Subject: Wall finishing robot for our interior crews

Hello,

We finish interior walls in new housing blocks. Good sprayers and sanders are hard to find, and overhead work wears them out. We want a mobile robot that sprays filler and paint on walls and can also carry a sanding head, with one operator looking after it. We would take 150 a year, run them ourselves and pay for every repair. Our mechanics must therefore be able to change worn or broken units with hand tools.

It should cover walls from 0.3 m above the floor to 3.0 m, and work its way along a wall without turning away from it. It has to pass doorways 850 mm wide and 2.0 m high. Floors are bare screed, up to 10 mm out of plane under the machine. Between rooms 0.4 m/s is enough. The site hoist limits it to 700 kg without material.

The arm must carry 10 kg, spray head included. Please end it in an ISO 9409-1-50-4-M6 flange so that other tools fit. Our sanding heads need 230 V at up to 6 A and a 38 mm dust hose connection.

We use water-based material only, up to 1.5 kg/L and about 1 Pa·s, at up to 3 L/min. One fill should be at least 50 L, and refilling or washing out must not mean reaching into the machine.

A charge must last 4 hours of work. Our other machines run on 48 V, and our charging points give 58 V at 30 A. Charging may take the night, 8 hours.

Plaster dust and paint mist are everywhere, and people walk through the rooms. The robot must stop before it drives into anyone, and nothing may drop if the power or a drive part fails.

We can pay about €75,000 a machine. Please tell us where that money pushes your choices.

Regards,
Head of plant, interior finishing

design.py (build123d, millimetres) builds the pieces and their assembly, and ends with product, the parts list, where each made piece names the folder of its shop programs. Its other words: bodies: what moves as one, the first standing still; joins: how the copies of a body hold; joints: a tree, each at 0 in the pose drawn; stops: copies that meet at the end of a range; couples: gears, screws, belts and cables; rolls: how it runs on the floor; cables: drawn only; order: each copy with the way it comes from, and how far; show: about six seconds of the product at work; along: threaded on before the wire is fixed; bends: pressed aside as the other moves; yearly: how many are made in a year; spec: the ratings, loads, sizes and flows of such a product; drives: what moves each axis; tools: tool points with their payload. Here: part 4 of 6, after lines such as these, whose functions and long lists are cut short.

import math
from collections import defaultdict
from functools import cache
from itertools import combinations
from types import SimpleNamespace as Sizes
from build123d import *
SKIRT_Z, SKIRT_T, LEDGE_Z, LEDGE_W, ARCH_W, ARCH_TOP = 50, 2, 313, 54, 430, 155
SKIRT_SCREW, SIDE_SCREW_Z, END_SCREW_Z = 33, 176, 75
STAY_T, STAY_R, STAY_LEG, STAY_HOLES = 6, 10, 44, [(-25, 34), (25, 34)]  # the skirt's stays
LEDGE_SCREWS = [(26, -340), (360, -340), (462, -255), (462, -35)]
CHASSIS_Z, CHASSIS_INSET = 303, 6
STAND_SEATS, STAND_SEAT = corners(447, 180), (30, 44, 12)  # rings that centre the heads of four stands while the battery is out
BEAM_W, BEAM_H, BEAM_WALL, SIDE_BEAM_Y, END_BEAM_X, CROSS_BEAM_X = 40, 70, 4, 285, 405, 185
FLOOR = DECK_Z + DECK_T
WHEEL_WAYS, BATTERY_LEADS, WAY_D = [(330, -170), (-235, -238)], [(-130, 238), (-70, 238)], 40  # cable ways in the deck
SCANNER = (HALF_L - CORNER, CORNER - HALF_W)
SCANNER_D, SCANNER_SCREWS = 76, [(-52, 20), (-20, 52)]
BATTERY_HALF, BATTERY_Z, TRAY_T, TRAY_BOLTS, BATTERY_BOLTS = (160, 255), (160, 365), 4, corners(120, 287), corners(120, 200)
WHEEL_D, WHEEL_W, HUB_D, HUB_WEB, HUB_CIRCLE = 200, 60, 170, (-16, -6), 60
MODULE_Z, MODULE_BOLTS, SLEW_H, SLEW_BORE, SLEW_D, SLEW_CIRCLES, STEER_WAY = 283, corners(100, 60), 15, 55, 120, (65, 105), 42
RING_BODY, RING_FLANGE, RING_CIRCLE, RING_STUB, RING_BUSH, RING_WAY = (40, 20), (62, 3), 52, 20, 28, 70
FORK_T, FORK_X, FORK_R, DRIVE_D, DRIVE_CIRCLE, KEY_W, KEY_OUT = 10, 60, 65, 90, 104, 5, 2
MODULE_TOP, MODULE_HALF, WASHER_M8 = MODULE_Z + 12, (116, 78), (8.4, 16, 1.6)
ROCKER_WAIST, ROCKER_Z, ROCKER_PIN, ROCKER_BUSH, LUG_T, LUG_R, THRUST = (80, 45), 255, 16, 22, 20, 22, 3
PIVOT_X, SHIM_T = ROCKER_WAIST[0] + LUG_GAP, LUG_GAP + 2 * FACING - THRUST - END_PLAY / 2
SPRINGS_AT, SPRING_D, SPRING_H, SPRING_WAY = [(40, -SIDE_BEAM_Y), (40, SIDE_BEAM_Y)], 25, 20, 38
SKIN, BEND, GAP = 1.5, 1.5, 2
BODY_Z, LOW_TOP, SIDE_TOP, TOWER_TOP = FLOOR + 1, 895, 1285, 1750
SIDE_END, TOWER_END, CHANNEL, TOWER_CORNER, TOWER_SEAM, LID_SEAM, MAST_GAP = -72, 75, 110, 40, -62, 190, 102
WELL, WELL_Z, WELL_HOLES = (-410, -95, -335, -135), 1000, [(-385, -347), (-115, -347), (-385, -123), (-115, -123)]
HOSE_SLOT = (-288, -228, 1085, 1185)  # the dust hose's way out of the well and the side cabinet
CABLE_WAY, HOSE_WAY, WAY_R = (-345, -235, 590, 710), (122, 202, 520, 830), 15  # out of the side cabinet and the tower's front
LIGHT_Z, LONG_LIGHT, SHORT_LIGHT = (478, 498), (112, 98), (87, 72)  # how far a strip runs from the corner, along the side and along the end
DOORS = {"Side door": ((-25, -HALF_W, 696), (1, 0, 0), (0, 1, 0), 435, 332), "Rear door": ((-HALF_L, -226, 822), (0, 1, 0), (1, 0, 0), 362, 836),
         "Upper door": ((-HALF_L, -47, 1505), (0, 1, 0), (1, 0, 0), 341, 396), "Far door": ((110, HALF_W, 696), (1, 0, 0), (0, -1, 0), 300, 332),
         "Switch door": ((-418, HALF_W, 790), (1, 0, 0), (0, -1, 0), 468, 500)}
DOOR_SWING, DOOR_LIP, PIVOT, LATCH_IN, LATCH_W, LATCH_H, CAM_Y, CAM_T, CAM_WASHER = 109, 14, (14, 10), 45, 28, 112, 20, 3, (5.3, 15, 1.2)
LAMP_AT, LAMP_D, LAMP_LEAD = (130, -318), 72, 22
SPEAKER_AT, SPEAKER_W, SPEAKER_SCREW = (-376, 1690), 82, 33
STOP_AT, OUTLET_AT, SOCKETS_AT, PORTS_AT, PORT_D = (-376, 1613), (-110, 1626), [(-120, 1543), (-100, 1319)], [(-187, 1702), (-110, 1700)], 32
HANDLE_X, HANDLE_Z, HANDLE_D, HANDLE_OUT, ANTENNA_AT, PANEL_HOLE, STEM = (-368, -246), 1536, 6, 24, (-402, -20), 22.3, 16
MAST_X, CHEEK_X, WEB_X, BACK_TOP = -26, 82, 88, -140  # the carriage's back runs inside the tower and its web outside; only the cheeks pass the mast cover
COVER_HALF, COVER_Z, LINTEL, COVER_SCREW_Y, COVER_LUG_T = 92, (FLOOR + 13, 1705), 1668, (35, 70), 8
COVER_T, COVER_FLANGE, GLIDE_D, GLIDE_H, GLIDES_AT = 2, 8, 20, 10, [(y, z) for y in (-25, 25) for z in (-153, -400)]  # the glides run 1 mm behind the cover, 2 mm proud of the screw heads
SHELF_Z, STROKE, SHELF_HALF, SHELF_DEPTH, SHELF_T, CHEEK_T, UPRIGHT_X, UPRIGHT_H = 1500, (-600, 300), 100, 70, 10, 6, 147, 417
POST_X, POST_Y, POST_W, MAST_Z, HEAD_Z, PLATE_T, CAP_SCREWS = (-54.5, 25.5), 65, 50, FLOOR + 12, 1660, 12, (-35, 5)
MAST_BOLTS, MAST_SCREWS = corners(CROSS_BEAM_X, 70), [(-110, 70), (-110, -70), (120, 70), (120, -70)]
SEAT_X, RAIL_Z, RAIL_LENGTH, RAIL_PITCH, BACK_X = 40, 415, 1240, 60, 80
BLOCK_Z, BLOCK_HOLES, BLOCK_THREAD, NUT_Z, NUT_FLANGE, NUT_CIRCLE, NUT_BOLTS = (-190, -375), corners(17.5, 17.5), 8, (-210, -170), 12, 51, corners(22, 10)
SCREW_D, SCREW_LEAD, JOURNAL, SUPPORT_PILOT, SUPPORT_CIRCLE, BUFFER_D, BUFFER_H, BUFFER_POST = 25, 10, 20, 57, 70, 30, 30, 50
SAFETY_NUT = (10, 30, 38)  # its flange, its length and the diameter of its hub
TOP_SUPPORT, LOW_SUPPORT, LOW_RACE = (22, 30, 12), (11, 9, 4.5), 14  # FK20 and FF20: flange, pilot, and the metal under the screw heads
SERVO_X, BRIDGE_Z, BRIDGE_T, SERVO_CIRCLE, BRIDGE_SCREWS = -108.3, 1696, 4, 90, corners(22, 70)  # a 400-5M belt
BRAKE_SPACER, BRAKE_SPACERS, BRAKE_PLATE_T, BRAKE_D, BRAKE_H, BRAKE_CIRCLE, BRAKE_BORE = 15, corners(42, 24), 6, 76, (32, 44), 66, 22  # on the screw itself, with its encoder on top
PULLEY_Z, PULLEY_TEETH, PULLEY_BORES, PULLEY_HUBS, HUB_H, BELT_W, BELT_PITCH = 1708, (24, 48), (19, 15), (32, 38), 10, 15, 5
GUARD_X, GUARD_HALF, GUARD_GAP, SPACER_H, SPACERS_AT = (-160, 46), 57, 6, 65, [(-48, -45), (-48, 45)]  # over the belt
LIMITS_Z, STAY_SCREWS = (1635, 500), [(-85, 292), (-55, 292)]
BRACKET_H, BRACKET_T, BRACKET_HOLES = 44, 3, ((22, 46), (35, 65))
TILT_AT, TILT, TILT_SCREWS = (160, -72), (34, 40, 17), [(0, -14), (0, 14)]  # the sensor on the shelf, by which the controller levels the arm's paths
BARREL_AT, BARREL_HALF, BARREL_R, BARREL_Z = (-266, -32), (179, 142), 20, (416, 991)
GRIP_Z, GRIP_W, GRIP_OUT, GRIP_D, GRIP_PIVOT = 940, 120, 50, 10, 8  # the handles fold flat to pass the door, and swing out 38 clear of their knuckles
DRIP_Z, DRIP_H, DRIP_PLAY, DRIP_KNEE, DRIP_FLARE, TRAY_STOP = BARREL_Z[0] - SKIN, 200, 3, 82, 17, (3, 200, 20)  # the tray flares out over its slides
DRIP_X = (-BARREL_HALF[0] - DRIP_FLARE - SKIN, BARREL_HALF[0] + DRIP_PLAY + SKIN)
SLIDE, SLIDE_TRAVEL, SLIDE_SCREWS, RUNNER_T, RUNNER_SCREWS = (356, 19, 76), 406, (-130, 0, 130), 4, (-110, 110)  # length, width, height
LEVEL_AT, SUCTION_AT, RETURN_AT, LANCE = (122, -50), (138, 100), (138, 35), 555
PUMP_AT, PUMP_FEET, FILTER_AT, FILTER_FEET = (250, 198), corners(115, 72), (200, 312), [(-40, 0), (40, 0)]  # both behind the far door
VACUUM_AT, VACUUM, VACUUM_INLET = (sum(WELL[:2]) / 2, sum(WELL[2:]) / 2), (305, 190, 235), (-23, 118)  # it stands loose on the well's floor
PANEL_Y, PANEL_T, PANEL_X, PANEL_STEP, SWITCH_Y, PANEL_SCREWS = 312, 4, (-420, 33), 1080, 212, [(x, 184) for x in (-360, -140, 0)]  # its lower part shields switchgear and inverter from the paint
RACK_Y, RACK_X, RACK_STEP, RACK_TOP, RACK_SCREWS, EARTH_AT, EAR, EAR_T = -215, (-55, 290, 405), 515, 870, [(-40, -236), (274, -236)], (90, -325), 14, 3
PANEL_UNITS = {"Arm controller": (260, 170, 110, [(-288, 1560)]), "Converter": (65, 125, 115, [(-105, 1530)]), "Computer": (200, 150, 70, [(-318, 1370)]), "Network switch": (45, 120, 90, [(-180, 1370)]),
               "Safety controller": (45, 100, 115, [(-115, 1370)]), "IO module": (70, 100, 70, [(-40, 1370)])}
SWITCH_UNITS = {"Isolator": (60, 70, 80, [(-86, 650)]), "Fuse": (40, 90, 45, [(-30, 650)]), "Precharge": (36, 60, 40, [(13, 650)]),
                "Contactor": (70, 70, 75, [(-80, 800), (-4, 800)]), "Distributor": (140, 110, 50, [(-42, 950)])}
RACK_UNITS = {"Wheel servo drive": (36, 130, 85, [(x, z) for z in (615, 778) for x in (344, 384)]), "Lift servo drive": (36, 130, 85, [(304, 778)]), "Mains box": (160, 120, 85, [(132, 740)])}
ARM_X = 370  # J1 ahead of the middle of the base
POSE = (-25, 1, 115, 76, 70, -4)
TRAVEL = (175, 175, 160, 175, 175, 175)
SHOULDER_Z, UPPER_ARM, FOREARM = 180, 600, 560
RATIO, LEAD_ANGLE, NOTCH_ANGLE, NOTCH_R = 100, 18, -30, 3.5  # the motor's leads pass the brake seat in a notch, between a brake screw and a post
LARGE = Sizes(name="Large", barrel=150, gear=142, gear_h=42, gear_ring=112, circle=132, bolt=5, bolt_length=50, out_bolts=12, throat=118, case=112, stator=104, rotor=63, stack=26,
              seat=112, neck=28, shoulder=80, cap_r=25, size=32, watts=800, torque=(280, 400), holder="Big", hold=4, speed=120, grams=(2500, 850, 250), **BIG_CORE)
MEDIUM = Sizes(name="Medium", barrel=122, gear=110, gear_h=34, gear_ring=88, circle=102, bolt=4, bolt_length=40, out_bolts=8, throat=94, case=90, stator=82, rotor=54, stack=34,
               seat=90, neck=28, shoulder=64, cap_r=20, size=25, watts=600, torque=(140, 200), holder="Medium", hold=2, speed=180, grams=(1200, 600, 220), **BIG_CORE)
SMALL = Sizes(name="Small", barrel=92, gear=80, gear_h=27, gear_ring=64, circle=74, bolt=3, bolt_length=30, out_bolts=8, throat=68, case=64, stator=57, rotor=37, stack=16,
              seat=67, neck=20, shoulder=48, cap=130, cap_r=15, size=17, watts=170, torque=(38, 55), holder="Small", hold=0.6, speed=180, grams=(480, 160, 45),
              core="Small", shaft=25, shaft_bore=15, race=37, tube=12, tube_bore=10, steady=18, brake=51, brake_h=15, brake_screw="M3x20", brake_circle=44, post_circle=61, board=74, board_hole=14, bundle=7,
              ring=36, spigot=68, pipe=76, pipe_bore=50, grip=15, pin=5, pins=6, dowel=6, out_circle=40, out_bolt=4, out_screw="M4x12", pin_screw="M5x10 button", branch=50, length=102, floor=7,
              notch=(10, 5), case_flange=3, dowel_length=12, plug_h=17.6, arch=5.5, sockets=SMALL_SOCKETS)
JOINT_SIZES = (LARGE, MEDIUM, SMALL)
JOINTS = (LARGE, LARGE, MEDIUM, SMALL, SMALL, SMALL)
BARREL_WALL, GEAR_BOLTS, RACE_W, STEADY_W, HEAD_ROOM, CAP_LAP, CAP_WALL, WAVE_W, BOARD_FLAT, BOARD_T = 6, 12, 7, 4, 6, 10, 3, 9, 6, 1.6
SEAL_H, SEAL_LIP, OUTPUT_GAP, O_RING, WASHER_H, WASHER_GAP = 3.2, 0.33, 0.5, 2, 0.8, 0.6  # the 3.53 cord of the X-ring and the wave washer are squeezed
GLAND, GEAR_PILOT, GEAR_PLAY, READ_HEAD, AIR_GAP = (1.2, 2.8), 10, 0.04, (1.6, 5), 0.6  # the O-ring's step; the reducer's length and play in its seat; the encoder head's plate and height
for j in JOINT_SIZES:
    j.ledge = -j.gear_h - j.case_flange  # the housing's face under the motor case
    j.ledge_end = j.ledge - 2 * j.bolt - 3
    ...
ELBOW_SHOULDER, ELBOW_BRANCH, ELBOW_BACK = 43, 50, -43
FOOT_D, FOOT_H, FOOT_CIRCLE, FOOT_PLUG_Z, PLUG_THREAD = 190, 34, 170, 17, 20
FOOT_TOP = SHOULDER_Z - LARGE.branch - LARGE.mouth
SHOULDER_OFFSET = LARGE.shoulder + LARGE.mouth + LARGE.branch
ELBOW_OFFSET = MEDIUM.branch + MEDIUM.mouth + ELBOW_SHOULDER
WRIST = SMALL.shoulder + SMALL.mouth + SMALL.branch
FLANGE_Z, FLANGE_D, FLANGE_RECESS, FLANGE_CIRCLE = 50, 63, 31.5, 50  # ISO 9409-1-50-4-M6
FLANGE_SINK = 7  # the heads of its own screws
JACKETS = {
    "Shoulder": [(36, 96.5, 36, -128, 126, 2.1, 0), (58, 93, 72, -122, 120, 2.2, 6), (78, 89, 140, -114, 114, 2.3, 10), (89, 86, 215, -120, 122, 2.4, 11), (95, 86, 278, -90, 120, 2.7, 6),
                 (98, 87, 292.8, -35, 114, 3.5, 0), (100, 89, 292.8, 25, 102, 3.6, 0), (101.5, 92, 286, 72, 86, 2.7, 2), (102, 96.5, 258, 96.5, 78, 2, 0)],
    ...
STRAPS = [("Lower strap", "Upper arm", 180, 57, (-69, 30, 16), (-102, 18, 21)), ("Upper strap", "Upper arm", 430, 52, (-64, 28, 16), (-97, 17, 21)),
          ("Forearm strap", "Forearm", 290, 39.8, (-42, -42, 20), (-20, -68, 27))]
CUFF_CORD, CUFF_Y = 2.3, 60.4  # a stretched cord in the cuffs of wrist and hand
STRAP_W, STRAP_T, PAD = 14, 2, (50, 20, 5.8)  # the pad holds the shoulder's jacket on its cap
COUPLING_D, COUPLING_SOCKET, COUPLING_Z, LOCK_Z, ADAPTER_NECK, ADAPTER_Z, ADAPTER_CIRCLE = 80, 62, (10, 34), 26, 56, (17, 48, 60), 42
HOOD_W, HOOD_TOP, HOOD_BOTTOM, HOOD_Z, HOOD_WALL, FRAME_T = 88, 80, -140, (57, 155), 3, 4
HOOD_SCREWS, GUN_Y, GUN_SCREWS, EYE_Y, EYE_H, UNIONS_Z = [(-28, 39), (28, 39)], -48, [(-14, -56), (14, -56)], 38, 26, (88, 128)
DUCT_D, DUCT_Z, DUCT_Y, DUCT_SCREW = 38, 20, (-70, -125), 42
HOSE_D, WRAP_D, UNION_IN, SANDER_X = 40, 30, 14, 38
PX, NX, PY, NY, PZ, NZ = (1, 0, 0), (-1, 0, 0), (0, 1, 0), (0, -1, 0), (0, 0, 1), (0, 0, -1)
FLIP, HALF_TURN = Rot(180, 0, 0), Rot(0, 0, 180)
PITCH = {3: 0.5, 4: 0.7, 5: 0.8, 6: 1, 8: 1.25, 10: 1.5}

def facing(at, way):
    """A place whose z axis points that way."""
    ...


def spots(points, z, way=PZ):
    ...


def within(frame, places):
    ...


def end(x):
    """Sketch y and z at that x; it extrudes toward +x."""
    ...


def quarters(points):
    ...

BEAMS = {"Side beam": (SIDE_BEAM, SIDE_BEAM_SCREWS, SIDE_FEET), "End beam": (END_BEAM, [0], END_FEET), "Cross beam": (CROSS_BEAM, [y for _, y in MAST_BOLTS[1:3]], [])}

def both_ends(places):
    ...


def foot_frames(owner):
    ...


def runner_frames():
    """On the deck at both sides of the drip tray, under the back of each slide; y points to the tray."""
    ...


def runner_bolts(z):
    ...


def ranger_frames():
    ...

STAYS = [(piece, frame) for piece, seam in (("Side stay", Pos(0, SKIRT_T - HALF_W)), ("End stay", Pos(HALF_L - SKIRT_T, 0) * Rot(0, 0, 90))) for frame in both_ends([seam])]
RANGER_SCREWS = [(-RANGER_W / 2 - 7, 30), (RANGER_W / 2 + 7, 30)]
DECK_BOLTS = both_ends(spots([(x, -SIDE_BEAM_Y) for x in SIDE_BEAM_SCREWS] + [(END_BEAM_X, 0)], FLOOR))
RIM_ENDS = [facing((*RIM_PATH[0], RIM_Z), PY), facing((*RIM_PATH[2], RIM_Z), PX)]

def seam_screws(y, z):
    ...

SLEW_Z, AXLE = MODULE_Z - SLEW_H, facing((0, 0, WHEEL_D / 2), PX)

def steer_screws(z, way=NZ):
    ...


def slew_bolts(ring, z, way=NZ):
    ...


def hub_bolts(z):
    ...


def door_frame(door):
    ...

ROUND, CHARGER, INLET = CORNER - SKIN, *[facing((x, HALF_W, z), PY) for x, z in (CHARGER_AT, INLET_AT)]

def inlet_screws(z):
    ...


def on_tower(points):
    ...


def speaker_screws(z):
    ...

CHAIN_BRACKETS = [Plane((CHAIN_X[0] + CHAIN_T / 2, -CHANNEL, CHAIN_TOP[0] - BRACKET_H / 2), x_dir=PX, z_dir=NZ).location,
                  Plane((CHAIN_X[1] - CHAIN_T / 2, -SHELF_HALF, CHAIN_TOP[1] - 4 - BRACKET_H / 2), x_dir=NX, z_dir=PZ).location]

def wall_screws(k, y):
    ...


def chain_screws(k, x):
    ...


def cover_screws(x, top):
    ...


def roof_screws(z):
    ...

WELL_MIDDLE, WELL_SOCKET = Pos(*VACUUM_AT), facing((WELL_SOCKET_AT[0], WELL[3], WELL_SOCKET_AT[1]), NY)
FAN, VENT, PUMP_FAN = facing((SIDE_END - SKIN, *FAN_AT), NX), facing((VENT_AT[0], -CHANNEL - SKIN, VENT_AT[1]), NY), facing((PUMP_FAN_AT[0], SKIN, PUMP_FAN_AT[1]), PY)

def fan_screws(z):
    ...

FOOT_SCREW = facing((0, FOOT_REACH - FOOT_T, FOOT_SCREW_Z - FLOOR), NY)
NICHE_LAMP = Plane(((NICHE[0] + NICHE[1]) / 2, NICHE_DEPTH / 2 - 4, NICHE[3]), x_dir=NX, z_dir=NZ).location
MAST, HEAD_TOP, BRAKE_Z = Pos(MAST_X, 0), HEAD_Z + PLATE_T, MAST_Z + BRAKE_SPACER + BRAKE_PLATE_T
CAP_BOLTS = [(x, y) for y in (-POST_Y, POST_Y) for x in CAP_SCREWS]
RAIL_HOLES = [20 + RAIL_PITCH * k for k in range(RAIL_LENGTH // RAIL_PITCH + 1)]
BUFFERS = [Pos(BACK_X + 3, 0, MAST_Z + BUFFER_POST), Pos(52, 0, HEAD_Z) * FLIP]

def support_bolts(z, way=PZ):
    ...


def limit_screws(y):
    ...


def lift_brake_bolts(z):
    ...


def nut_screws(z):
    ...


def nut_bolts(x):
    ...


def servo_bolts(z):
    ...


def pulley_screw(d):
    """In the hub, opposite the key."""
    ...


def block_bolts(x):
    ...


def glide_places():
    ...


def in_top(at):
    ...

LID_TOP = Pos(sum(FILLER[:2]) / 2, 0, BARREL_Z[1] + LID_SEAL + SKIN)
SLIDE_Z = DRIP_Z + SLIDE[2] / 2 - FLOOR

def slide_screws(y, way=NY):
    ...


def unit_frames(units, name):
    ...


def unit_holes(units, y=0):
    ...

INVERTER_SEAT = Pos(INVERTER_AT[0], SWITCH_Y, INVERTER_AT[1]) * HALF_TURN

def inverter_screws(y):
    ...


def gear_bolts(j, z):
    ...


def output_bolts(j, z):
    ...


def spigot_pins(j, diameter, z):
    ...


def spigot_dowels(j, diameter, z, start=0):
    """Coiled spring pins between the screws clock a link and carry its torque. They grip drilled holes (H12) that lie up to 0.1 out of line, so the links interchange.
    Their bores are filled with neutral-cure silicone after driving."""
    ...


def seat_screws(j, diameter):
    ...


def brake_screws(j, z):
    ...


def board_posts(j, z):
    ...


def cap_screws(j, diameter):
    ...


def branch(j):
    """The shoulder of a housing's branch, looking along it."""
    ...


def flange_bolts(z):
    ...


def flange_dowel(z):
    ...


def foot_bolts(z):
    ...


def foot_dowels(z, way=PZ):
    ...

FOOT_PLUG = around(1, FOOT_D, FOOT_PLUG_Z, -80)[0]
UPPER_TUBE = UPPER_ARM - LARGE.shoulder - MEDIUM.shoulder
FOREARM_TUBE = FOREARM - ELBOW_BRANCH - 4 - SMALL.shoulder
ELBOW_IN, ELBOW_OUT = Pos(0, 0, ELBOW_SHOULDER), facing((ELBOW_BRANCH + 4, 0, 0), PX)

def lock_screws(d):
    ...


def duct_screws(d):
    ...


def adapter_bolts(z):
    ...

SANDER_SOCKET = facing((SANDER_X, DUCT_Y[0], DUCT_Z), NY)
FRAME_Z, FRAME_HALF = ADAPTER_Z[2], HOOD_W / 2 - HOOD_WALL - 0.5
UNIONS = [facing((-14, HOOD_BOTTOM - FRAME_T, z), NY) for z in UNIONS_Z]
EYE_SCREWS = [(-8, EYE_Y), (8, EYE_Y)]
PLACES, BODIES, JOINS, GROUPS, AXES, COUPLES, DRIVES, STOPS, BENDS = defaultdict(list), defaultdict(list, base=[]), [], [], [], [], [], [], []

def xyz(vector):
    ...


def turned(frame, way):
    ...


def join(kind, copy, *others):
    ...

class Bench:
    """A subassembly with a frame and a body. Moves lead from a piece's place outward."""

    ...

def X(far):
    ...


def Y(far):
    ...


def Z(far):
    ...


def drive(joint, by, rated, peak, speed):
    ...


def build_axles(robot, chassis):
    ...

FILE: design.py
def build_chassis(robot):
    plate, quarter = robot.put("Chassis plate"), Rot(0, 0, 90)
    for piece, at in (("Side beam", Pos(0, -SIDE_BEAM_Y, LEDGE_Z)), ("End beam", Pos(END_BEAM_X, 0, LEDGE_Z) * quarter), ("Cross beam", Pos(CROSS_BEAM_X, 0, LEDGE_Z) * quarter)):
        for place in both_ends([at]):
            beam = join("weld", robot.put(piece, Z(90), at=place), plate)
            join("weld", beam, *robot.at(place).each("Beam bush", spots([(x, 0) for x in BEAMS[piece][1]], BEAM_H), 20))
    join("weld", plate, *robot.each("Stand seat", spots(STAND_SEATS, CHASSIS_Z, NZ), 20))
    build_axles(robot, plate)
    pack = Bench("battery pack")
    pack.put("Battery tray")
    pack.put("Battery", Z(170))
    pack.screws("M8x16", spots(BATTERY_BOLTS, BATTERY_Z[0] - TRAY_T, NZ))
    robot.fit(pack, Z(-400))
    robot.screws("M8x12", spots(TRAY_BOLTS, CHASSIS_Z - TRAY_T, NZ))
    for piece, frame in STAYS:
        robot.put(piece, Z(-40), at=frame)
        robot.at(frame).screws("M6x12", spots(STAY_HOLES, CHASSIS_Z - STAY_T, NZ))
    for k, turn in enumerate(both_ends([Location(), Location()])):
        skirt = Bench(f"skirt quarter {k + 1}", turn)
        join("weld", skirt.put("Mirrored skirt" if k % 2 else "Skirt"), skirt.put("Ledge", Z(20), at=Pos(0, 0, LEDGE_Z + SKIRT_T) * Rot(0, 180, 0) if k % 2 else Pos(0, 0, LEDGE_Z)))
        robot.at(turn).fit(skirt, (-80 if k % 2 else 80, -80, 0))  # it comes off sideways, under the cabinets
    robot.screws("M5x10 button", spots(quarters(LEDGE_SCREWS), LEDGE_Z + SKIRT_T))
    for piece, frame in STAYS:
        robot.at(frame).screws("M5x8 button", seam_screws(-SKIRT_T, SIDE_SCREW_Z if piece == "Side stay" else END_SCREW_Z))
    deck = Bench("deck")
    plate = deck.put("Deck")
    for turn in both_ends([Location()]):
        rim = join("weld", deck.at(turn).put("Rim", Z(-40)), plate)
        join("press", rim, *deck.at(turn).each("Rim plug", RIM_ENDS, 20))
    robot.fit(deck, Z(40))
    robot.screws("M8x20", DECK_BOLTS)
    join("snap", plate, *robot.each("Deck grommet", spots(WHEEL_WAYS + BATTERY_LEADS, FLOOR), 20))
    robot.put("Earth tag", Z(10), at=Pos(*EARTH_AT, FLOOR))
    robot.screws("M6x8", [Pos(*EARTH_AT, FLOOR + 1)])
    for corner in map(robot.at, both_ends([Pos(*SCANNER)])):
        corner.put("Scanner", Z(90))
        corner.screws("M4x12", spots(SCANNER_SCREWS, FLOOR + 5))
    for seat in map(robot.at, ranger_frames()):
        seat.put("Range sensor", Z(70))
        seat.screws("M4x10", spots(RANGER_SCREWS, 4))


def build_mast():
    mast = Bench("mast", MAST)
    foot = mast.put("Mast foot", at=MAST.inverse())
    for y in (-COVER_SCREW_Y[0], COVER_SCREW_Y[0]):
        join("weld", mast.put("Cover lug", Z(30), at=Pos(-MAST_X, y)), foot)
    for y in (-POST_Y, POST_Y):
        post = join("weld", mast.put("Mast post", Z(1300), at=Pos(0, y)), foot)
        join("weld", mast.put("Post cap", Z(30), at=Pos(0, y)), post)
        join("weld", mast.put("Rail seat", X(200), at=Plane((SEAT_X, y, RAIL_Z), x_dir=PZ, z_dir=PX).location), post)
    join("weld", mast.put("Buffer post", X(150), at=BUFFERS[0]), foot)
    for y in (-POST_Y, POST_Y):
        seat = mast.at(Plane((SEAT_X, y, RAIL_Z), x_dir=PZ, z_dir=PX).location)
        seat.put("Rail", Z(180))
        seat.screws("M6x25", spots([(x, 0) for x in RAIL_HOLES], 13), clear=15)
        for z in BLOCK_Z[::-1]:
            seat.put("Rail block", X(600), at=Pos(SHELF_Z + z - RAIL_Z, 0), body="carriage")
    low = mast.at(Pos(0, 0, MAST_Z))
    lower = low.step([low.place("Lower support"), low.place("Lower support ring", Pos(0, 0, -LOW_RACE / 2), "ball screw")], Z(20), X(-260))
    low.screws("M6x12", support_bolts(LOW_SUPPORT[2]), clear=14)
    low.each("Brake spacer", spots(BRAKE_SPACERS, 0), 30)
    mast.put("Brake plate", Z(20), X(-260))
    mast.screws("M6x12", spots(BRAKE_SPACERS, BRAKE_Z))
    mast.pair("Lift brake", "Lift brake hub", "ball screw", Z(20), X(-260))  # it holds the lift if the belt fails
    mast.screws("M4x40", lift_brake_bolts(BRAKE_Z + BRAKE_H[0]))
    spindle = Bench("ball screw set", MAST * Pos(0, 0, SHELF_Z), "carriage")
    screw = spindle.step([spindle.place("Ball screw", Pos(0, 0, -SHELF_Z), "ball screw"), spindle.place("Ball nut"), spindle.place("Safety nut")])
    bracket = spindle.put("Nut bracket", Z(420))
    spindle.screws("M6x30", nut_screws(NUT_Z[0] - NUT_FLANGE - SAFETY_NUT[0]))
    mast.fit(spindle, Z(1300))
    mast.put("Head plate", Z(90))
    mast.screws("M8x25", spots(CAP_BOLTS, HEAD_TOP))
    top = mast.at(Pos(0, 0, HEAD_TOP))
    upper = top.step([top.place("Upper support"), top.place("Upper support ring", Pos(0, 0, -TOP_SUPPORT[1]), "ball screw")], Z(90))
    join("press", screw[0], lower[1], upper[1])
    top.screws("M6x20", support_bolts(TOP_SUPPORT[2]), clear=16)
    top.put("Lock nut", Z(50), at=Pos(0, 0, TOP_SUPPORT[0]), body="ball screw")
    large = mast.put("Large pulley", Z(40), body="ball screw")
    mast.each("Set screw M6x8", pulley_screw(PULLEY_BORES[1] + 16), 35, "ball screw")
    motor = Bench("lift motor", MAST * Pos(SERVO_X, 0))
    motor.put("Servo bridge")
    servo = motor.pair("Lift servo", "Lift servo shaft", "lift pulley", Z(-80))
    motor.screws("M6x12", servo_bolts(BRIDGE_Z + BRIDGE_T))
    small = motor.put("Small pulley", Z(40), body="lift pulley")
    motor.each("Set screw M6x8", pulley_screw(PULLEY_BORES[0] + 16), 16, "lift pulley")
    mast.fit(motor, Z(230))
    mast.screws("M6x12", within(Pos(SERVO_X, 0), spots(BRIDGE_SCREWS, HEAD_TOP + BRIDGE_T)))
    belt = mast.put("Belt", in_place="wound")  # it is slipped over the pulleys before the bridge is drawn back in its slots
    mast.each("Guard spacer", spots(SPACERS_AT, HEAD_TOP), 70)
    mast.put("Belt guard", Z(70), at=Plane(Z(HEAD_TOP + SPACER_H + SKIN), x_dir=PX, z_dir=PY).location)
    mast.screws("M6x10", spots(SPACERS_AT, HEAD_TOP + SPACER_H + SKIN))
    buffers = mast.each("Buffer", BUFFERS, 20)
    for z in LIMITS_Z:
        mast.put("Limit switch", Y(40), at=Pos(0, POST_Y + POST_W / 2, z))
    mast.screws("M4x20", limit_screws(POST_Y + POST_W / 2 + 14))
    mast.axis("lift", "carriage", (BACK_X, 0, SHELF_Z), kind="slide", range=list(STROKE))
    mast.axis("ball screw", "ball screw", Z(HEAD_TOP))
    mast.axis("lift pulley", "lift pulley", (SERVO_X, 0, BRIDGE_Z))
    COUPLES.append({"follows": "ball screw", "drive": "lift", "ratio": -360 / SCREW_LEAD, "between": screw[:2], "unit": True})
    COUPLES.append({"follows": "lift pulley", "drive": "ball screw", "between": [small, large], "belt": belt})
    STOPS.extend({"joint": "lift", "at": at, "between": pair} for at, pair in zip(STROKE, zip(["Carriage back-1", bracket], buffers)))
    drive("lift", servo, 2000, 4000, 250)
    return mast


def mount_units(bench, units):
    for name in units:
        for frame in unit_frames(units, name):
            bench.at(frame).put(name, Y(-130))
    bench.screws("M4x8", unit_holes(units, -EAR_T))
    return bench


def panel_part(bench, piece, place, reach=STEM, wall=SKIN, nut="Nut M22", way_in=()):
    seat = bench.at(place)
    seat.put(piece, Z(reach + 10))
    seat.put(nut, Z(-reach - 10), *way_in, at=Pos(0, 0, -wall) * FLIP)


def stand(seat, piece, feet, *moves):
    seat.put(piece, *moves)
    seat.screws("M6x12", spots(feet, 6))


def build_barrel(robot):
    middle, (x, y) = Pos(*BARREL_AT), BARREL_HALF
    drawer, barrel, lid = Bench("drawer", body="drawer"), Bench("barrel", middle, "drawer"), Bench("barrel lid", middle, "drawer")
    door_open, stage = {"rear door latch": 90, "rear door": DOOR_SWING}, SLIDE_TRAVEL / 2
    half_out = {**door_open, "near slide": stage, "far slide": stage}
    tray = drawer.put("Drip tray", at=middle)
    for at in (DRIP_X[0], DRIP_X[1] - SKIN):
        join("weld", drawer.put("Tray end", Z(DRIP_H), at=middle * Pos(at, 0)), tray)  # one tight seam
    join("weld", drawer.put("Tray stop", Z(DRIP_H), at=middle), tray)
    for frame, name in zip(runner_frames(), ("near slide", "far slide")):
        robot.put("Runner", Z(30), at=frame)
        robot.at(frame).screws("M6x12", runner_bolts(RUNNER_T))
        slide = drawer.step([drawer.place("Slide", frame, "base"), drawer.place("Slide middle", frame, name), drawer.place("Slide inner", frame)], turned(frame, Y(-30)))
        track = (frame * Pos(0, SLIDE[1] / 2, SLIDE_Z)).position
        robot.axis(name, name, track, NX, "slide", range=[0, stage], after=door_open, holds_by=slide[:2])
        drawer.at(frame).each("Sealing screw M5x8", slide_screws(SLIDE[1] + SKIN, PY), 14)
    robot.at(body=name).axis("drawer", "drawer", track, NX, "slide", range=[0, stage], after=half_out, holds_by=slide[1:])
    floor = barrel.put("Barrel floor")
    shells = [join("weld", barrel.at(turn).put("Barrel shell", Y(-160)), floor) for turn in both_ends([Location()])]
    join("weld", *shells)
    roof = Bench("barrel top", middle, "drawer")
    top = join("weld", roof.put("Barrel top"), roof.put("Lance socket", Z(-20), at=in_top(SUCTION_AT) * Pos(0, 0, -SKIN) * FLIP), *shells)
    barrel.fit(roof, Z(30))
    for k, (place, shell) in enumerate(zip(both_ends([Pos(0, -y, GRIP_Z)]) + [Rot(0, 0, -90) * Pos(0, -x, GRIP_Z)], shells + shells[:1])):
        wall, grip = barrel.at(place), f"barrel grip {k + 1}"
        handle = wall.pair("Grip plate", "Barrel grip", grip, Y(-20))
        join("weld", handle[0], shell)
        wall.axis(grip, grip, Y(-GRIP_PIVOT), NX, range=[0, 90], after={**half_out, "drawer": stage}, holds_by=handle)
    barrel.each("Suction lance", [in_top(SUCTION_AT)], LANCE + 10)
    by_filler = lambda x, y: [(-x, -y, 0), Z(80)]
    panel_part(barrel, "Level sensor", in_top(LEVEL_AT), way_in=by_filler(*LEVEL_AT))
    panel_part(barrel, "Union", in_top(RETURN_AT), UNION_IN, nut="Nut M16", way_in=by_filler(*RETURN_AT))
    cover = lid.put("Barrel lid")
    join("weld", lid.put("Lid handle", Z(20), at=LID_TOP), cover)
    seal = join("glue", lid.put("Lid seal", Z(-20)), cover)
    drawer.fit(barrel, Z(DRIP_H + 10))
    drawer.fit(lid, Z(60))
    robot.fit(drawer, X(-450))
    for frame in runner_frames():
        robot.at(frame).screws("M5x10", slide_screws(-RUNNER_T))
    join("rests", floor, tray)
    join("rests", seal, top)


def build_equipment(robot):
    stand(robot.at(Pos(*PUMP_AT, FLOOR)), "Pump", PUMP_FEET, Z(400))
    stand(robot.at(Pos(*FILTER_AT, FLOOR)), "Filter", FILTER_FEET, Z(400))
    panel, rack = Bench("control panel"), Bench("drive rack")
    panel.put("Panel")
    robot.fit(mount_units(mount_units(panel, PANEL_UNITS), SWITCH_UNITS), Z(60), Y(250))
    robot.screws("M6x10", spots(PANEL_SCREWS, FLOOR + PANEL_T) + within(MAST, spots(STAY_SCREWS, HEAD_TOP + PANEL_T)))
    robot.put("Inverter", Y(160), at=INVERTER_SEAT)
    robot.screws("M5x10", within(INVERTER_SEAT, inverter_screws(-EAR_T)))
    rack.put("Rack")
    robot.fit(mount_units(rack, RACK_UNITS), Z(1400))
    robot.screws("M6x10", spots(RACK_SCREWS, FLOOR + PANEL_T))


def hang_door(shell, skin, name):
    (width, height), body, latch = DOORS[name][3:], name.lower(), f"{name.lower()} latch"
    frame = shell.at(door_frame(name))
    door = frame.at(body=body)
    leaf = door.put(name, Y(-40))
    for hinge in (frame.at(Pos(*PIVOT, height / 2)), frame.at(Pos(*PIVOT, -height / 2) * Rot(0, 180, 0))):
        for half, holder in zip(hinge.pair("Hinge lug", "Hinge leaf", body, Y(110)), (skin, leaf)):
            join("weld", holder, half)
    join("weld", skin, keeper := frame.put("Keeper", Y(40), at=Pos(width, 0)))
    if name == "Rear door":
        niche = join("weld", door.put("Lamp niche", Y(40)), leaf)
        mount_lamp(door.at(NICHE_LAMP), niche, Z(4), Y(-90))
    if name == "Far door":
        mount_fan(door.at(PUMP_FAN))
    lock = door.at(Pos(width - LATCH_IN, 0))
    detent = lock.pair("Latch body", "Latch barrel", latch, Y(-40))
    join("snap", detent[0], leaf)
    cam = lock.put("Latch cam", Y(20), at=facing(Y(CAM_Y), PY), body=latch)
    lock.put("Cam washer", Y(20), at=facing(Y(CAM_Y + CAM_T), PY), body=latch)
    lock.screws("M5x10", [facing(Y(CAM_Y + CAM_T + CAM_WASHER[2]), PY)], latch)
    frame.axis(body, body, (*PIVOT, 0), NZ, range=[0, DOOR_SWING], after={latch: 90}, holds_by=[cam, keeper])
    lock.axis(latch, latch, way=PY, range=[0, 90], holds_by=detent)
    STOPS.append({"joint": body, "at": 0, "between": [leaf, keeper]})


def mount_fan(seat, *way_in):
    seat.put("Fan", Z(80), *way_in)
    seat.screws("M4x10 button", fan_screws(-SKIN))


def mount_lamp(seat, sheet, *moves):
    join("snap", seat.put("Small grommet", Z(8), at=Pos(0, LAMP_LEAD)), sheet)
    seat.step([seat.place("Line lamp"), seat.place("Line lamp lens")], *moves)
    seat.screws("M6x10", [Pos(0, 0, -SKIN) * FLIP])


def mount_light(shell, skin, kind, turn=Rot(0, 0, 0)):
    corner = shell.at(Pos(0, 0, sum(LIGHT_Z) / 2) * turn * Pos(0, 0, -sum(LIGHT_Z) / 2))
    diffuser = join("glue", corner.put(f"{kind} diffuser", (-40, 40, 0)), skin)
    join("glue", corner.put(f"{kind} LED strip", (-40, 40, 0)), diffuser)


def weld_feet(shell, skin, frames):
    for frame in frames:
        join("weld", Bench(shell.name, frame, steps=shell.steps).put("Foot", Z(-50)), skin)


def bolt_down(robot, feet):
    robot.screws("M6x10", [frame * FOOT_SCREW for frame in feet], clear=60)


def build_cabinets(robot):
    for k, (turn, foot) in enumerate(zip(both_ends([Location()]), foot_frames("Hatch"))):
        hatch = Bench(f"scanner hatch {k + 1}", turn)
        skin = hatch.put("Hatch")
        weld_feet(hatch, skin, [foot])
        mount_light(hatch, skin, "Short")
        robot.at(turn).fit(hatch, Z(45), (100, -100, 0))
        bolt_down(robot, [foot])
    tower, well = Bench("tower"), Bench("well")
    skin = tower.put("Rear shell")
    hang_door(tower, skin, "Rear door")
    hang_door(tower, skin, "Switch door")
    rim = join("weld", well.put("Well rim"), skin)
    walls = [join("weld", well.put(piece, Z(-30), at=WELL_MIDDLE * turn), rim) for piece, turn in (("Well wall", Location()), ("Well back", HALF_TURN))]
    floor = join("weld", well.put("Well floor", Z(-20)), *walls)
    tower.fit(well, Z(900))
    wall = join("weld", tower.put("Tower side", Z(1400)), skin, rim)
    front = join("weld", tower.put("Tower front", X(40)), skin, wall)
    carrier = join("weld", tower.put("Seal carrier", X(-40)), front)
    join("weld", tower.put("Roof", Z(30)), skin, wall)
    join("weld", tower.put("Handle", Y(-30), at=Pos(0, -CHANNEL, HANDLE_Z)), wall)
    weld_feet(tower, skin, foot_frames("Rear shell"))
    # the trims are strips that are pushed on along the edge, drawn as closed rings
    join("snap", tower.put("Cable way trim", X(20), at=end(SIDE_END).location), skin)
    join("snap", tower.put("Hose slot trim", X(20), at=end(SIDE_END).location), skin)
    join("snap", tower.put("Hose slot trim", X(-20), at=end(WELL[1]).location * Pos(sum(HOSE_SLOT[:2]), 0) * Rot(0, 180, 0)), walls[0])
    panel_part(tower, "Vacuum socket", WELL_SOCKET)
    join("snap", tower.put("Hose way trim", X(-20), at=end(TOWER_END - SKIN).location * Pos(sum(HOSE_WAY[:2]), 0) * Rot(0, 180, 0)), front)
    join("glue", tower.put("Near slot seal", Y(30)), wall)
    join("glue", tower.put("Far slot seal", Y(-30)), carrier)
    tower.put("Roof cover", Z(10))
    tower.each("Tapping screw", roof_screws(TOWER_TOP + SKIN), 20)
    tower.each("Black tapping screw", spots(WELL_HOLES, SIDE_TOP), 20)
    panel_part(tower, "Antenna", Pos(*ANTENNA_AT, TOWER_TOP), 80)
    panel_part(tower, "Charging socket", CHARGER)
    hang_door(tower, skin, "Upper door")
    mount_light(tower, skin, "Long", Rot(0, 180, 0))
    tower.each("Speaker", on_tower([SPEAKER_AT]), 50)
    tower.each("Tapping screw", speaker_screws(6), 20)
    for piece, place in zip(("Stop button", "Paint valve", "Hexagon socket", "Socket"), on_tower([STOP_AT, OUTLET_AT, *SOCKETS_AT])):
        panel_part(tower, piece, place)
    for place in on_tower(PORTS_AT):
        panel_part(tower, "Cable gland", place, nut="Nut M32")
    tower.put("Chain bracket", Y(-40), at=CHAIN_BRACKETS[0])
    tower.screws("M6x12", wall_screws(0, BRACKET_T))
    tower.each("Nut M6", [place * FLIP for place in wall_screws(0, -SKIN)], 14)
    near, far = Bench("near cabinet"), Bench("far cabinet")
    for cabinet, name, door in ((near, "Near", "Side door"), (far, "Far", "Far door")):
        skin = cabinet.put(f"{name} shell")
        wall = join("weld", cabinet.put(f"{name} wall", Z(520)), skin)
        join("weld", cabinet.put(f"{name} lid", Z(30)), skin, wall)
        if cabinet is far:
            join("weld", far.put("Far lid strip", Z(30)), skin, wall)
        weld_feet(cabinet, skin, foot_frames(f"{name} shell"))
        hang_door(cabinet, skin, door)
    mount_light(far, skin, "Long", FLIP)
    mount_lamp(near.at(Pos(*LAMP_AT, LOW_TOP)), "Near lid-1", Z(20))
    mount_fan(tower.at(FAN), Y(250))
    for cabinet, name in ((far, "Far shell"), (tower, "Rear shell"), (near, "Near shell")):
        robot.fit(cabinet, Z(1400))
        bolt_down(robot, foot_frames(name))
    robot.put("Filter fan", Y(110), at=INLET)
    robot.at(INLET).each("Tapping screw", inlet_screws(6), 20)
    join("rests", robot.put("Vacuum", Z(SIDE_TOP - WELL_Z + 10), at=Pos(*VACUUM_AT, WELL_Z + SKIN)), floor)
    robot.put("Vacuum plug", Y(-20), Z(80), at=WELL_SOCKET * Pos(0, 0, 3))


def build_carriage(robot):
    carriage = Bench("carriage", Pos(0, 0, SHELF_Z), "carriage")
    shelf = carriage.put("Shelf")
    web = join("weld", carriage.put("Carriage web", Z(-30)), shelf)
    cheeks = [join("weld", carriage.put("Cheek", Z(-430), at=Pos(0, y)), shelf, web) for y in (CHEEK_T - SHELF_HALF, SHELF_HALF)]
    join("weld", carriage.put("Carriage back", X(-30), at=MAST), *cheeks)
    join("weld", carriage.put("Shelf nose", X(30), at=Pos(ARM_X, 0)), shelf, *cheeks)
    carriage.at(MAST).each("Cover glide", glide_places(), 10)
    robot.fit(carriage, X(450))
    BENDS.extend(zip(("Near slot seal-1", "Far slot seal-1"), cheeks))
    lift = robot.at(carriage.frame, "carriage")
    lift.at(MAST).screws("M6x16", block_bolts(BACK_X + SHELF_T))
    lift.at(MAST).screws("M8x20", nut_bolts(BACK_X + SHELF_T))
    robot.put("Mast cover", X(COVER_FLANGE + 1), Z(1400))
    robot.each("Tapping screw", cover_screws(TOWER_END + COVER_T, top=True), 20)
    robot.screws("M4x10 button", cover_screws(TOWER_END + COVER_T, top=False))
    robot.put("Chain bracket", Y(-40), at=CHAIN_BRACKETS[1], body="carriage")
    robot.screws("M6x10", wall_screws(1, BRACKET_T), "carriage")
    robot.pair("Fixed chain run", "Moving chain run", "carriage", Y(-260))
    robot.screws("M6x10", chain_screws(0, BRACKET_T))
    robot.screws("M6x10", chain_screws(1, BRACKET_T), "carriage")
    lift.put("Tilt sensor", Z(20), at=Pos(*TILT_AT))
    lift.at(Pos(*TILT_AT)).screws("M4x20", spots(TILT_SCREWS, TILT[2] - 5))
    seat = lift.at(Pos(ARM_X, 0))
    for dowel in seat.each("Dowel 8x24", foot_dowels(-SHELF_T), 30):
        join("press", dowel, shelf)
    seat.put("Arm foot", Z(30))
    seat.screws("M8x45", foot_bolts(FOOT_H))
    seat.each("Foot plug", [FOOT_PLUG], 30)


def bearing(bench, name, z, inner_body, outer_body, move):
    return bench.step([bench.place(f"{name} inner ring", Pos(0, 0, z), inner_body), bench.place(f"{name} outer ring", Pos(0, 0, z), outer_body)], move)

def build_joint(k, frame, body, out_frame, out_body):
    """A joint cartridge: its housing belongs to body and its output to out_body."""
    j, name = JOINTS[k], f"J{k + 1}"
    size, core, spins = j.name, j.core, f"{name} rotor"
    rotor = Bench(spins, frame, spins)
    shaft = rotor.put(f"{size} rotor shaft")
    magnets = join("glue", rotor.put(f"{size} rotor", Z(-90), at=Pos(0, 0, j.stator_z - j.stack)), shaft)
    front = bearing(rotor, f"{core} rotor bearing", j.race_z - RACE_W, spins, body, Z(30))
    rear = bearing(rotor, f"{core} rotor bearing", j.seat_z - RACE_W, spins, body, Z(-50))
    join("press", shaft, front[0], rear[0])
    motor = Bench(f"{name} motor", frame, body)
    case = join("glue", motor.put(f"{size} motor case"), front[1])
    stator = join("glue", motor.put(f"{size} stator", Z(-70), at=Pos(0, 0, j.stator_z - j.stack)), case)
    motor.fit(rotor, Z(-100))
    motor.put(f"{core} wave washer", Z(-45), at=Pos(0, 0, j.seat_z - RACE_W - (WASHER_H + WASHER_GAP) / 2))
    motor.put(f"{size} brake seat", Z(-50))
    motor.screws("M3x8 button", seat_screws(j, j.case))
    join("glue", motor.step([motor.place(f"{j.holder} brake"), motor.place(f"{j.holder} brake hub", Pos(0, 0, j.ring_z), spins)], Z(-40))[1], shaft)
    motor.screws(j.brake_screw, brake_screws(j, j.brake_z - j.brake_h))
    joint = Bench(name, frame, body)
    joint.put(f"{size} housing")
    joint.fit(motor, Z(140))
    out, cup = Bench(name, out_frame, out_body, joint.steps), Bench(f"{name} output", out_frame, out_body)
    reducer = joint.step([joint.place(f"{size} reducer case"), out.place(f"{size} reducer output"), joint.place(f"{size} wave generator", Pos(0, 0, 1 - j.gear_h), spins)], Z(40))
    join("press", reducer[2], shaft)
    joint.screws(f"M{j.bolt}x{j.bolt_length}", gear_bolts(j, -HEAD_ROOM), clear=10)
    flange = cup.put("Tool flange" if k == 5 else f"{size} output cup")
    tube = join("glue", cup.put(f"{core} cable tube", Z(-20)), flange)
    join("press", cup.put(f"{size} seal", Z(-140), at=Pos(0, 0, -SEAL_LIP)), flange)
    joint.fit(cup, Z(140))
    out.screws("M4x50" if k == 5 else j.out_screw, output_bolts(j, FLANGE_Z - FLANGE_SINK if k == 5 else j.floor), clear=j.mouth)
    steady = bearing(joint, f"{core} steady bearing", j.shaft_end, out_body, spins, Z(-25))
    join("glue", steady[0], tube)
    join("glue", joint.put(f"{core} rotor encoder ring", Z(-25), at=Pos(0, 0, j.tail), body=spins), shaft)
    join("glue", joint.put(f"{core} output encoder ring", Z(-25), at=Pos(0, 0, j.tail), body=out_body), tube)
    joint.each(f"{core} post", board_posts(j, j.brake_z), 50)
    joint.put(f"{core} encoder head", Z(-20))
    board = joint.put(f"{core} driver board", Z(-20), at=Pos(0, 0, j.board_z) * FLIP)
    joint.screws("M3x12", board_posts(j, j.board_z - BOARD_T))
    join("snap", joint.put(f"{core} cable bush", Z(-20), at=Pos(0, 0, j.board_z - BOARD_T) * FLIP), board)
    joint.axis(spins, spins)
    COUPLES.append({"follows": spins, "drive": name, "ratio": RATIO if k == 2 else -RATIO, "between": [reducer[2], reducer[1]], "unit": True})
    drive(name, [stator, magnets], *j.torque, j.speed)
    return joint


# The links' frames: z runs along a link and y along the parallel axes
SHOULDER = Pos(ARM_X, 0, SHELF_Z) * Rot(0, 0, POSE[0])
UPPER = SHOULDER * Pos(0, SHOULDER_OFFSET, SHOULDER_Z) * Rot(0, POSE[1], 0)
FORE = UPPER * Pos(0, -ELBOW_OFFSET, UPPER_ARM) * Rot(0, POSE[2], 0)
CUFF = FORE * Pos(0, WRIST, FOREARM) * Rot(0, POSE[3], 0)
HAND = CUFF * Pos(0, 0, WRIST) * Rot(0, 0, POSE[4])
TOOL = HAND * facing(Y(SMALL.branch), PY) * Rot(0, 0, POSE[5]) * Pos(0, 0, FLANGE_Z)
ELBOW = FORE * Plane((0, 0, 0), x_dir=PZ, z_dir=PY).location
HOUSINGS = [link * Plane(at, x_dir=arm, z_dir=out).location for link, at, arm, out in (
    (SHOULDER, Z(SHOULDER_Z - LARGE.branch), PY, NZ), (UPPER, Y(-LARGE.branch), PZ, NY), (UPPER, (0, -MEDIUM.branch, UPPER_ARM), NZ, NY),
    (FORE, (0, SMALL.branch, FOREARM), NZ, PY), (CUFF, Z(SMALL.branch), NY, PZ), (HAND, Y(SMALL.branch), NZ, PY))]
LINKS = ("carriage", "shoulder", "upper arm", "forearm", "wrist", "hand", "head")
HOUSING_LINKS, OUTPUT_LINKS = LINKS[1:3] + LINKS[2:6], LINKS[:2] + LINKS[3:]


def build_arm(robot):
    shoulders = [Pos(ARM_X, 0, SHELF_Z + FOOT_TOP), HOUSINGS[0] * branch(LARGE), ELBOW * ELBOW_IN, HOUSINGS[4] * branch(SMALL), HOUSINGS[5] * branch(SMALL)]
    cups = [shoulder * Pos(0, 0, j.mouth) * FLIP for shoulder, j in zip(shoulders, JOINTS)] + [TOOL * Pos(0, 0, -FLANGE_Z)]
    joints = [build_joint(k, HOUSINGS[k], HOUSING_LINKS[k], cups[k], OUTPUT_LINKS[k]) for k in range(6)]

    def pin(socket, j, z, holder, start=0, clear=6):
        join("press", holder, *socket.each(f"Spring pin {j.dowel}x{j.dowel_length}", spigot_dowels(j, j.pipe - 2 * j.dowel_length, z, start), 40))
        socket.screws(j.pin_screw, spigot_pins(j, j.pipe, z), clear=clear)

    def pin_cup(k):
        j = JOINTS[k]
        pin(robot.at(cups[k], OUTPUT_LINKS[k]), j, j.mouth - j.grip / 2, ("Arm foot-1", "Large housing-1", "Elbow-1", "Small housing-2", "Small housing-3")[k], clear=40)

    def add_tube(piece, k, frame, length, ends):
        j, tube = JOINTS[k], robot.at(frame, LINKS[k])
        tube.put(piece, Z(40))
        pin(tube, j, j.grip / 2, ends[0])
        tube.fit(joints[k], Z(40))
        pin(tube, j, length - j.grip / 2, ends[1], 180)

    for k in (0, 1):
        robot.at(cups[k]).fit(joints[k], Z(-40))
        pin_cup(k)
    add_tube("Upper arm tube", 2, UPPER * Pos(0, 0, LARGE.shoulder), UPPER_TUBE, ("Large housing-2", "Medium housing-1"))
    robot.at(ELBOW, "forearm").put("Elbow", Z(-40))
    pin_cup(2)
    add_tube("Forearm tube", 3, FORE * Pos(0, 0, ELBOW_BRANCH + 4), FOREARM_TUBE, ("Elbow-1", "Small housing-1"))
    for k in (3, 4):
        robot.at(cups[k]).fit(joints[k + 1], Z(40))
        pin_cup(k)
    for k, (j, frame) in enumerate(zip(JOINTS, HOUSINGS)):
        back_end = robot.at(frame, HOUSING_LINKS[k])  # it is shut when its leads are plugged in
        back_end.put(f"{j.name} O-ring", Z(-50), at=Pos(0, 0, GLAND[1] / 2 - j.length))  # with silicone grease; the cap's screw holes pass over it, and are deburred inside
        back_end.put(f"{j.name} cap", Z(-50))
        back_end.screws("M3x8 button", cap_screws(j, j.step + 0.6 + 2 * CAP_WALL))
        robot.at(frame, LINKS[k]).axis(f"J{k + 1}", LINKS[k + 1], way=NZ if k < 3 else PZ, range=[-TRAVEL[k] - POSE[k], TRAVEL[k] - POSE[k]])
    wrist = Plane(Z(-SMALL.branch), x_dir=NZ, z_dir=NY).location
    frames = [SHOULDER * Plane((0, 0, 0), x_dir=PZ, z_dir=NX).location, UPPER * Plane((0, 0, 0), x_dir=PZ, z_dir=PX).location, FORE * Plane((0, 0, 0), x_dir=PZ, z_dir=NX).location, HOUSINGS[4] * wrist, HOUSINGS[5] * wrist]
    pad = join("glue", robot.at(HOUSINGS[0] * Pos(0, 0, -LARGE.cap) * FLIP, "shoulder").put("Jacket pad", Z(20)), "Large cap-1")
    cuffs = {"Wrist": "Small output cup-1", "Hand": "Small output cup-2"}
    for link, frame in zip(JACKETS, frames):
        sleeve = robot.at(frame, link.lower())
        holder = pad if link == "Shoulder" else None
        if link in cuffs:
            holder = join("tie", sleeve.put("Cuff cord", at=facing(Y(CUFF_Y), PY), in_place="tied"), cuffs[link])
        panels = [sleeve.put(f"{link} panel {half}", Z(way * 150)) for half, way in (("A", 1), ("B", -1))]
        join("sew", *panels)  # the inner seam is a zip, so that the jacket comes off
        if holder:
            join("sew", holder, *panels)  # the pad parts in two, and only its loop half is sewn on
        for strap, _, z, *_ in (s for s in STRAPS if s[1] == link):
            join("tie", robot.at(UPPER if link == "Upper arm" else FORE, sleeve.body).put(strap, at=Pos(0, 0, z - STRAP_W / 2), in_place="tied"), *panels)


def build_head(robot):
    flange, head, face = robot.at(TOOL, "head"), Bench("spray head", TOOL, "head"), FRAME_Z + FRAME_T
    join("press", flange.each("Dowel 6x16", flange_dowel(-9), 30)[0], "Tool flange-1")
    flange.put("Coupling", Z(30))
    flange.screws("M6x20", flange_bolts(COUPLING_Z[0]), clear=30)
    elbow = Bench("duct", TOOL, "head")
    duct = elbow.put("Duct")
    panel_part(elbow, "Sander socket", SANDER_SOCKET, 6, FRAME_T, "Nut M16")
    flange.fit(elbow, Y(-40))
    flange.screws("M4x12", duct_screws(COUPLING_D + 10))
    join("clamp", flange.put("Hose clamp", Y(-40), at=facing((0, DUCT_Y[1] + 18, DUCT_Z), NY)), duct)
    head.put("Head frame")
    for union in UNIONS:
        panel_part(head, "Union", union, UNION_IN, FRAME_T, "Nut M16")
    head.put("Spray gun", Z(110))
    head.screws("M5x12", spots(GUN_SCREWS, FRAME_Z, NZ))
    head.put("Distance sensor", Z(110))
    head.screws("M4x30", spots(EYE_SCREWS, face + EYE_H))
    head.put("Hood", Z(-120))
    head.screws("M4x8", spots(HOOD_SCREWS, HOOD_Z[0], NZ))
    head.put("Adapter", Z(-30))
    head.screws("M5x12", adapter_bolts(face), clear=95)
    flange.fit(head, Z(40))
    flange.screws("M6x16", lock_screws(COUPLING_D))


ROBOT = Bench("robot")
build_chassis(ROBOT)
ROBOT.fit(build_mast(), Z(40))
ROBOT.screws("M8x30", spots(MAST_BOLTS, MAST_Z))
ROBOT.screws("M8x20", spots(MAST_SCREWS, MAST_Z))
for build in (build_barrel, build_equipment, build_cabinets, build_carriage, build_arm, build_head):
    build(ROBOT)


def copies(piece, shape):
    return [place * shape for place in PLACES[piece]]


# ==== Materials, finishes and what is bought
ORANGE, BLACK_PAINT, ARM_WHITE, BLACK_PLASTIC = "#d9661f paint", "#1c1c1e paint", "#e4e4e0 paint", "black plastic"
S235, S355, DC01, C45, ALU, A356, INOX = "mild steel S235", "structural steel S355", "steel DC01", "steel C45", "aluminium 6061-T6", "aluminium A356", "stainless steel 304"
PIECES = {}


def made(material, finish, *names):
    PIECES.update({name: {"folder": name.lower().replace(" ", "_"), "material": material, "finish": finish} for name in names})


def bought(what, finish, material, *parts):
    """Each part is a name, its grams and its threads."""
    PIECES.update({name: {"bought": what, "finish": finish, "material": material, "grams": grams, **({"threads": sum(threads, [])} if threads else {})} for name, grams, *threads in parts})


def threads(places, d, depth, male=False, pitch=None):
    return [{"male": male, "d": d, "pitch": pitch or PITCH[d], "from": xyz(place.position), "to": xyz((place * Pos(0, 0, -depth)).position)} for place in places]


def stem(d, depth, pitch=1.5, z=0):
    return threads([Pos(0, 0, z)], d, depth, True, pitch)


made(S235, BLACK_PAINT, "Chassis plate", "Stand seat", "Side beam", "End beam", "Cross beam", "Beam bush", "Battery tray", "Module plate", "Module pad", "Pivot lug", "Runner", "Brake plate", "Cover lug",
     "Mast foot", "Mast post", "Post cap", "Rail seat", "Buffer post", "Head plate", "Servo bridge", "Chain bracket")
made(S355, BLACK_PAINT, "Rocker", "Rocker lug", "Fork", "Side stay", "End stay")
made(S355, ORANGE, "Handle")
made(S235, "#a9a9a6 paint", "Deck", "Rim")
made(S235, ORANGE, "Shelf", "Carriage back", "Carriage web", "Cheek", "Shelf nose", "Keeper", "Foot")
made(S235, "zinc steel", "Latch cam")
made(DC01, ORANGE, "Skirt", "Mirrored skirt", "Hatch", "Rear shell", "Tower side", "Tower front", "Roof", "Roof cover", "Well rim", "Well wall", "Near shell", "Near wall", "Near lid", "Far shell", "Far wall", "Far lid",
     "Far lid strip", "Well back", "Well floor", "Mast cover", "Seal carrier", "Lamp niche", *DOORS)
made(DC01, "#4b4d50 paint", "Ledge")
made(DC01, BLACK_PAINT, "Belt guard")
made("galvanised steel DX51D", "zinc steel", "Panel", "Rack")
made(INOX, "stainless steel", "Barrel shell", "Barrel floor", "Barrel top", "Barrel lid", "Drip tray", "Tray end", "Tray stop")
made(C45, "blackened steel", "Steering gear", "Pinion", *[f"{j.name} rotor shaft" for j in JOINT_SIZES])
made(ALU, "aluminium", "Wheel hub", "Nut bracket", "Arm foot", "Upper arm tube", "Forearm tube", "Tool flange", "Coupling", "Adapter", "Big cable tube", "Small cable tube",
     *[f"{j.name} {piece}" for j in JOINT_SIZES for piece in ("motor case", "brake seat", "output cup")])
made("aluminium 5052-H32", ORANGE, "Head frame")
made(A356, ARM_WHITE, "Elbow", *[f"{j.name} housing" for j in JOINT_SIZES])
made("ABS", "#8d9296 plastic", *[f"{j.name} cap" for j in JOINT_SIZES])
made("PA12", "#8d9296 plastic", "Duct")
made("PA12", "#3a3836 plastic", "Hood")
made("acrylic", "#55f0ff plastic", "Long diffuser", "Short diffuser")
made("FR4", "green", "Big driver board", "Small driver board")
made("fabric", "#f07830 fabric", *[f"{link} panel {half}" for link in JACKETS for half in "AB"])

bought("crossed-roller slewing ring RU85 55 x 120 x 15, sealed", "steel", "steel", ("Slewing ring outer", 620), ("Slewing ring inner", 380, threads(slew_bolts(0, SLEW_Z), 5, SLEW_H)))
bought("flanged capsule slip ring 40 x 65, 60 V, 3 x 25 A and 9 x 2 A gold contacts, sealed", BLACK_PLASTIC, "aluminium", ("Slip ring", 150), ("Slip ring rotor", 50))
bought(f"grommet {RING_BUSH} x {RING_STUB - 0.5} for {FORK_T} mm plate", "black rubber", "rubber NBR", ("Fork grommet", 8))
bought("servo motor 48 V 200 W with brake, multi-turn absolute encoder and 20:1 angle gearhead", BLACK_PAINT, "steel", ("Steering servo", 2900, threads(steer_screws(MODULE_TOP), 5, 10)), ("Steering shaft", 90))
bought("wheel servo drive 48 V 400 W with brake, encoder and 30:1 planetary gearbox", BLACK_PAINT, "steel", ("Hub drive", 3600), ("Hub flange", 700, threads(hub_bolts(HUB_WEB[1]), 6, 12)))
bought("tread ring 200 x 170 x 60 for bonding, polyurethane 92 Shore A", "#55504a rubber", "polyurethane", ("Tyre", 650))
bought("LiFePO4 battery pack 48 V 173 Ah with protection board, fuse and thermistors, IP67, and two 50 mm2 leads with keyed plugs", BLACK_PAINT, "steel", ("Battery", 75000, threads(spots(BATTERY_BOLTS, BATTERY_Z[0], NZ), 8, 15)))
bought(f"sintered bronze flange bush {ROCKER_PIN} x {ROCKER_BUSH} x {LUG_T}", "bronze", "sintered bronze", ("Rocker bush", 28))
bought(f"hardened and ground shaft {ROCKER_PIN} h6 x {2 * (PIVOT_X + LUG_T)}", "steel", "hardened shaft steel", ("Rocker pin", 330))
bought(f"pack of shim rings DIN 988 {ROCKER_PIN} x {ROCKER_BUSH}, picked in steps of 0.1", "steel", "steel", ("Shim pack", 5))
bought(f"microcellular polyurethane buffer {SPRING_D} x {SPRING_H} with M6 stud, 0.65 g/cm3, 110 N/mm, 12 mm of travel", "black rubber", "polyurethane foam", ("Rocker spring", 14, stem(6, 10, 1)))
bought("safety laser scanner 270 degrees, 24 V 5 W", BLACK_PLASTIC, "PC", ("Scanner", 650))
bought("laser range sensor 24 V 1 W", "#2a0d0a plastic", "PC", ("Range sensor", 110))
bought("profile rail HGR25 x 1240", "steel", "bearing steel 100Cr6", ("Rail", 3980))
bought("rail block HGH25CA with wipers", "steel", "steel", ("Rail block", 510, threads(spots(BLOCK_HOLES, BACK_X - SEAT_X), 6, BLOCK_THREAD)))
bought("ball screw 25 x 10 with flanged nut SFS2510, a safety nut whose thread is timed to it, and machined ends", "steel", "steel", ("Ball screw", 4900, stem(JOURNAL, PULLEY_Z - 2 - HEAD_TOP - TOP_SUPPORT[0], 1, PULLEY_Z - 2)), ("Ball nut", 480), ("Safety nut", 250))
bought("fixed support FK20 with paired angular-contact bearings", "blackened steel", "steel", ("Upper support", 950), ("Upper support ring", 150))
bought("floating support FF20 with ball bearing", "blackened steel", "steel", ("Lower support", 390), ("Lower support ring", 45))
bought("bearing lock nut M20x1", "blackened steel", "steel", ("Lock nut", 36, threads([FLIP], JOURNAL, 10, pitch=1)))
bought("servo motor 48 V 750 W with brake and absolute encoder", BLACK_PAINT, "steel", ("Lift servo", 3500, threads(servo_bolts(BRIDGE_Z), 6, 10)), ("Lift servo shaft", 140))
for k, (name, grams) in enumerate((("Small pulley", 60), ("Large pulley", 255))):
    outside = PULLEY_HUBS[k]
    bought(f"timing pulley HTD 5M, {PULLEY_TEETH[k]} teeth, keyed, with hub", "aluminium", "aluminium", (name, grams, threads(pulley_screw(outside), 6, (outside - PULLEY_BORES[k]) / 2)))
bought("timing belt HTD 400-5M-15", "black rubber", "rubber", ("Belt", 25))
bought(f"polyurethane buffer {BUFFER_D} x {BUFFER_H} with M6 stud, 95 Shore A, 1000 N/mm, 25 J", "black rubber", "polyurethane", ("Buffer", 35, stem(6, 10, 1)))
bought(f"hexagon spacer M6 x {SPACER_H}", "zinc steel", "steel", ("Guard spacer", 42, stem(6, 8, 1), threads([Pos(0, 0, SPACER_H)], 6, 12)))
bought(f"hexagon spacer M6 x {BRAKE_SPACER}", "zinc steel", "steel", ("Brake spacer", 10, stem(6, 8, 1), threads([Pos(0, 0, BRAKE_SPACER)], 6, 8)))
bought("spring-applied brake 2.5 Nm, 24 V 15 W, with hollow-shaft encoder and its own ball bearing, sealed", "blackened steel", "steel", ("Lift brake", 800), ("Lift brake hub", 250))
bought("inductive limit switch 24 V", "#e0b020 plastic", "PA6", ("Limit switch", 45))
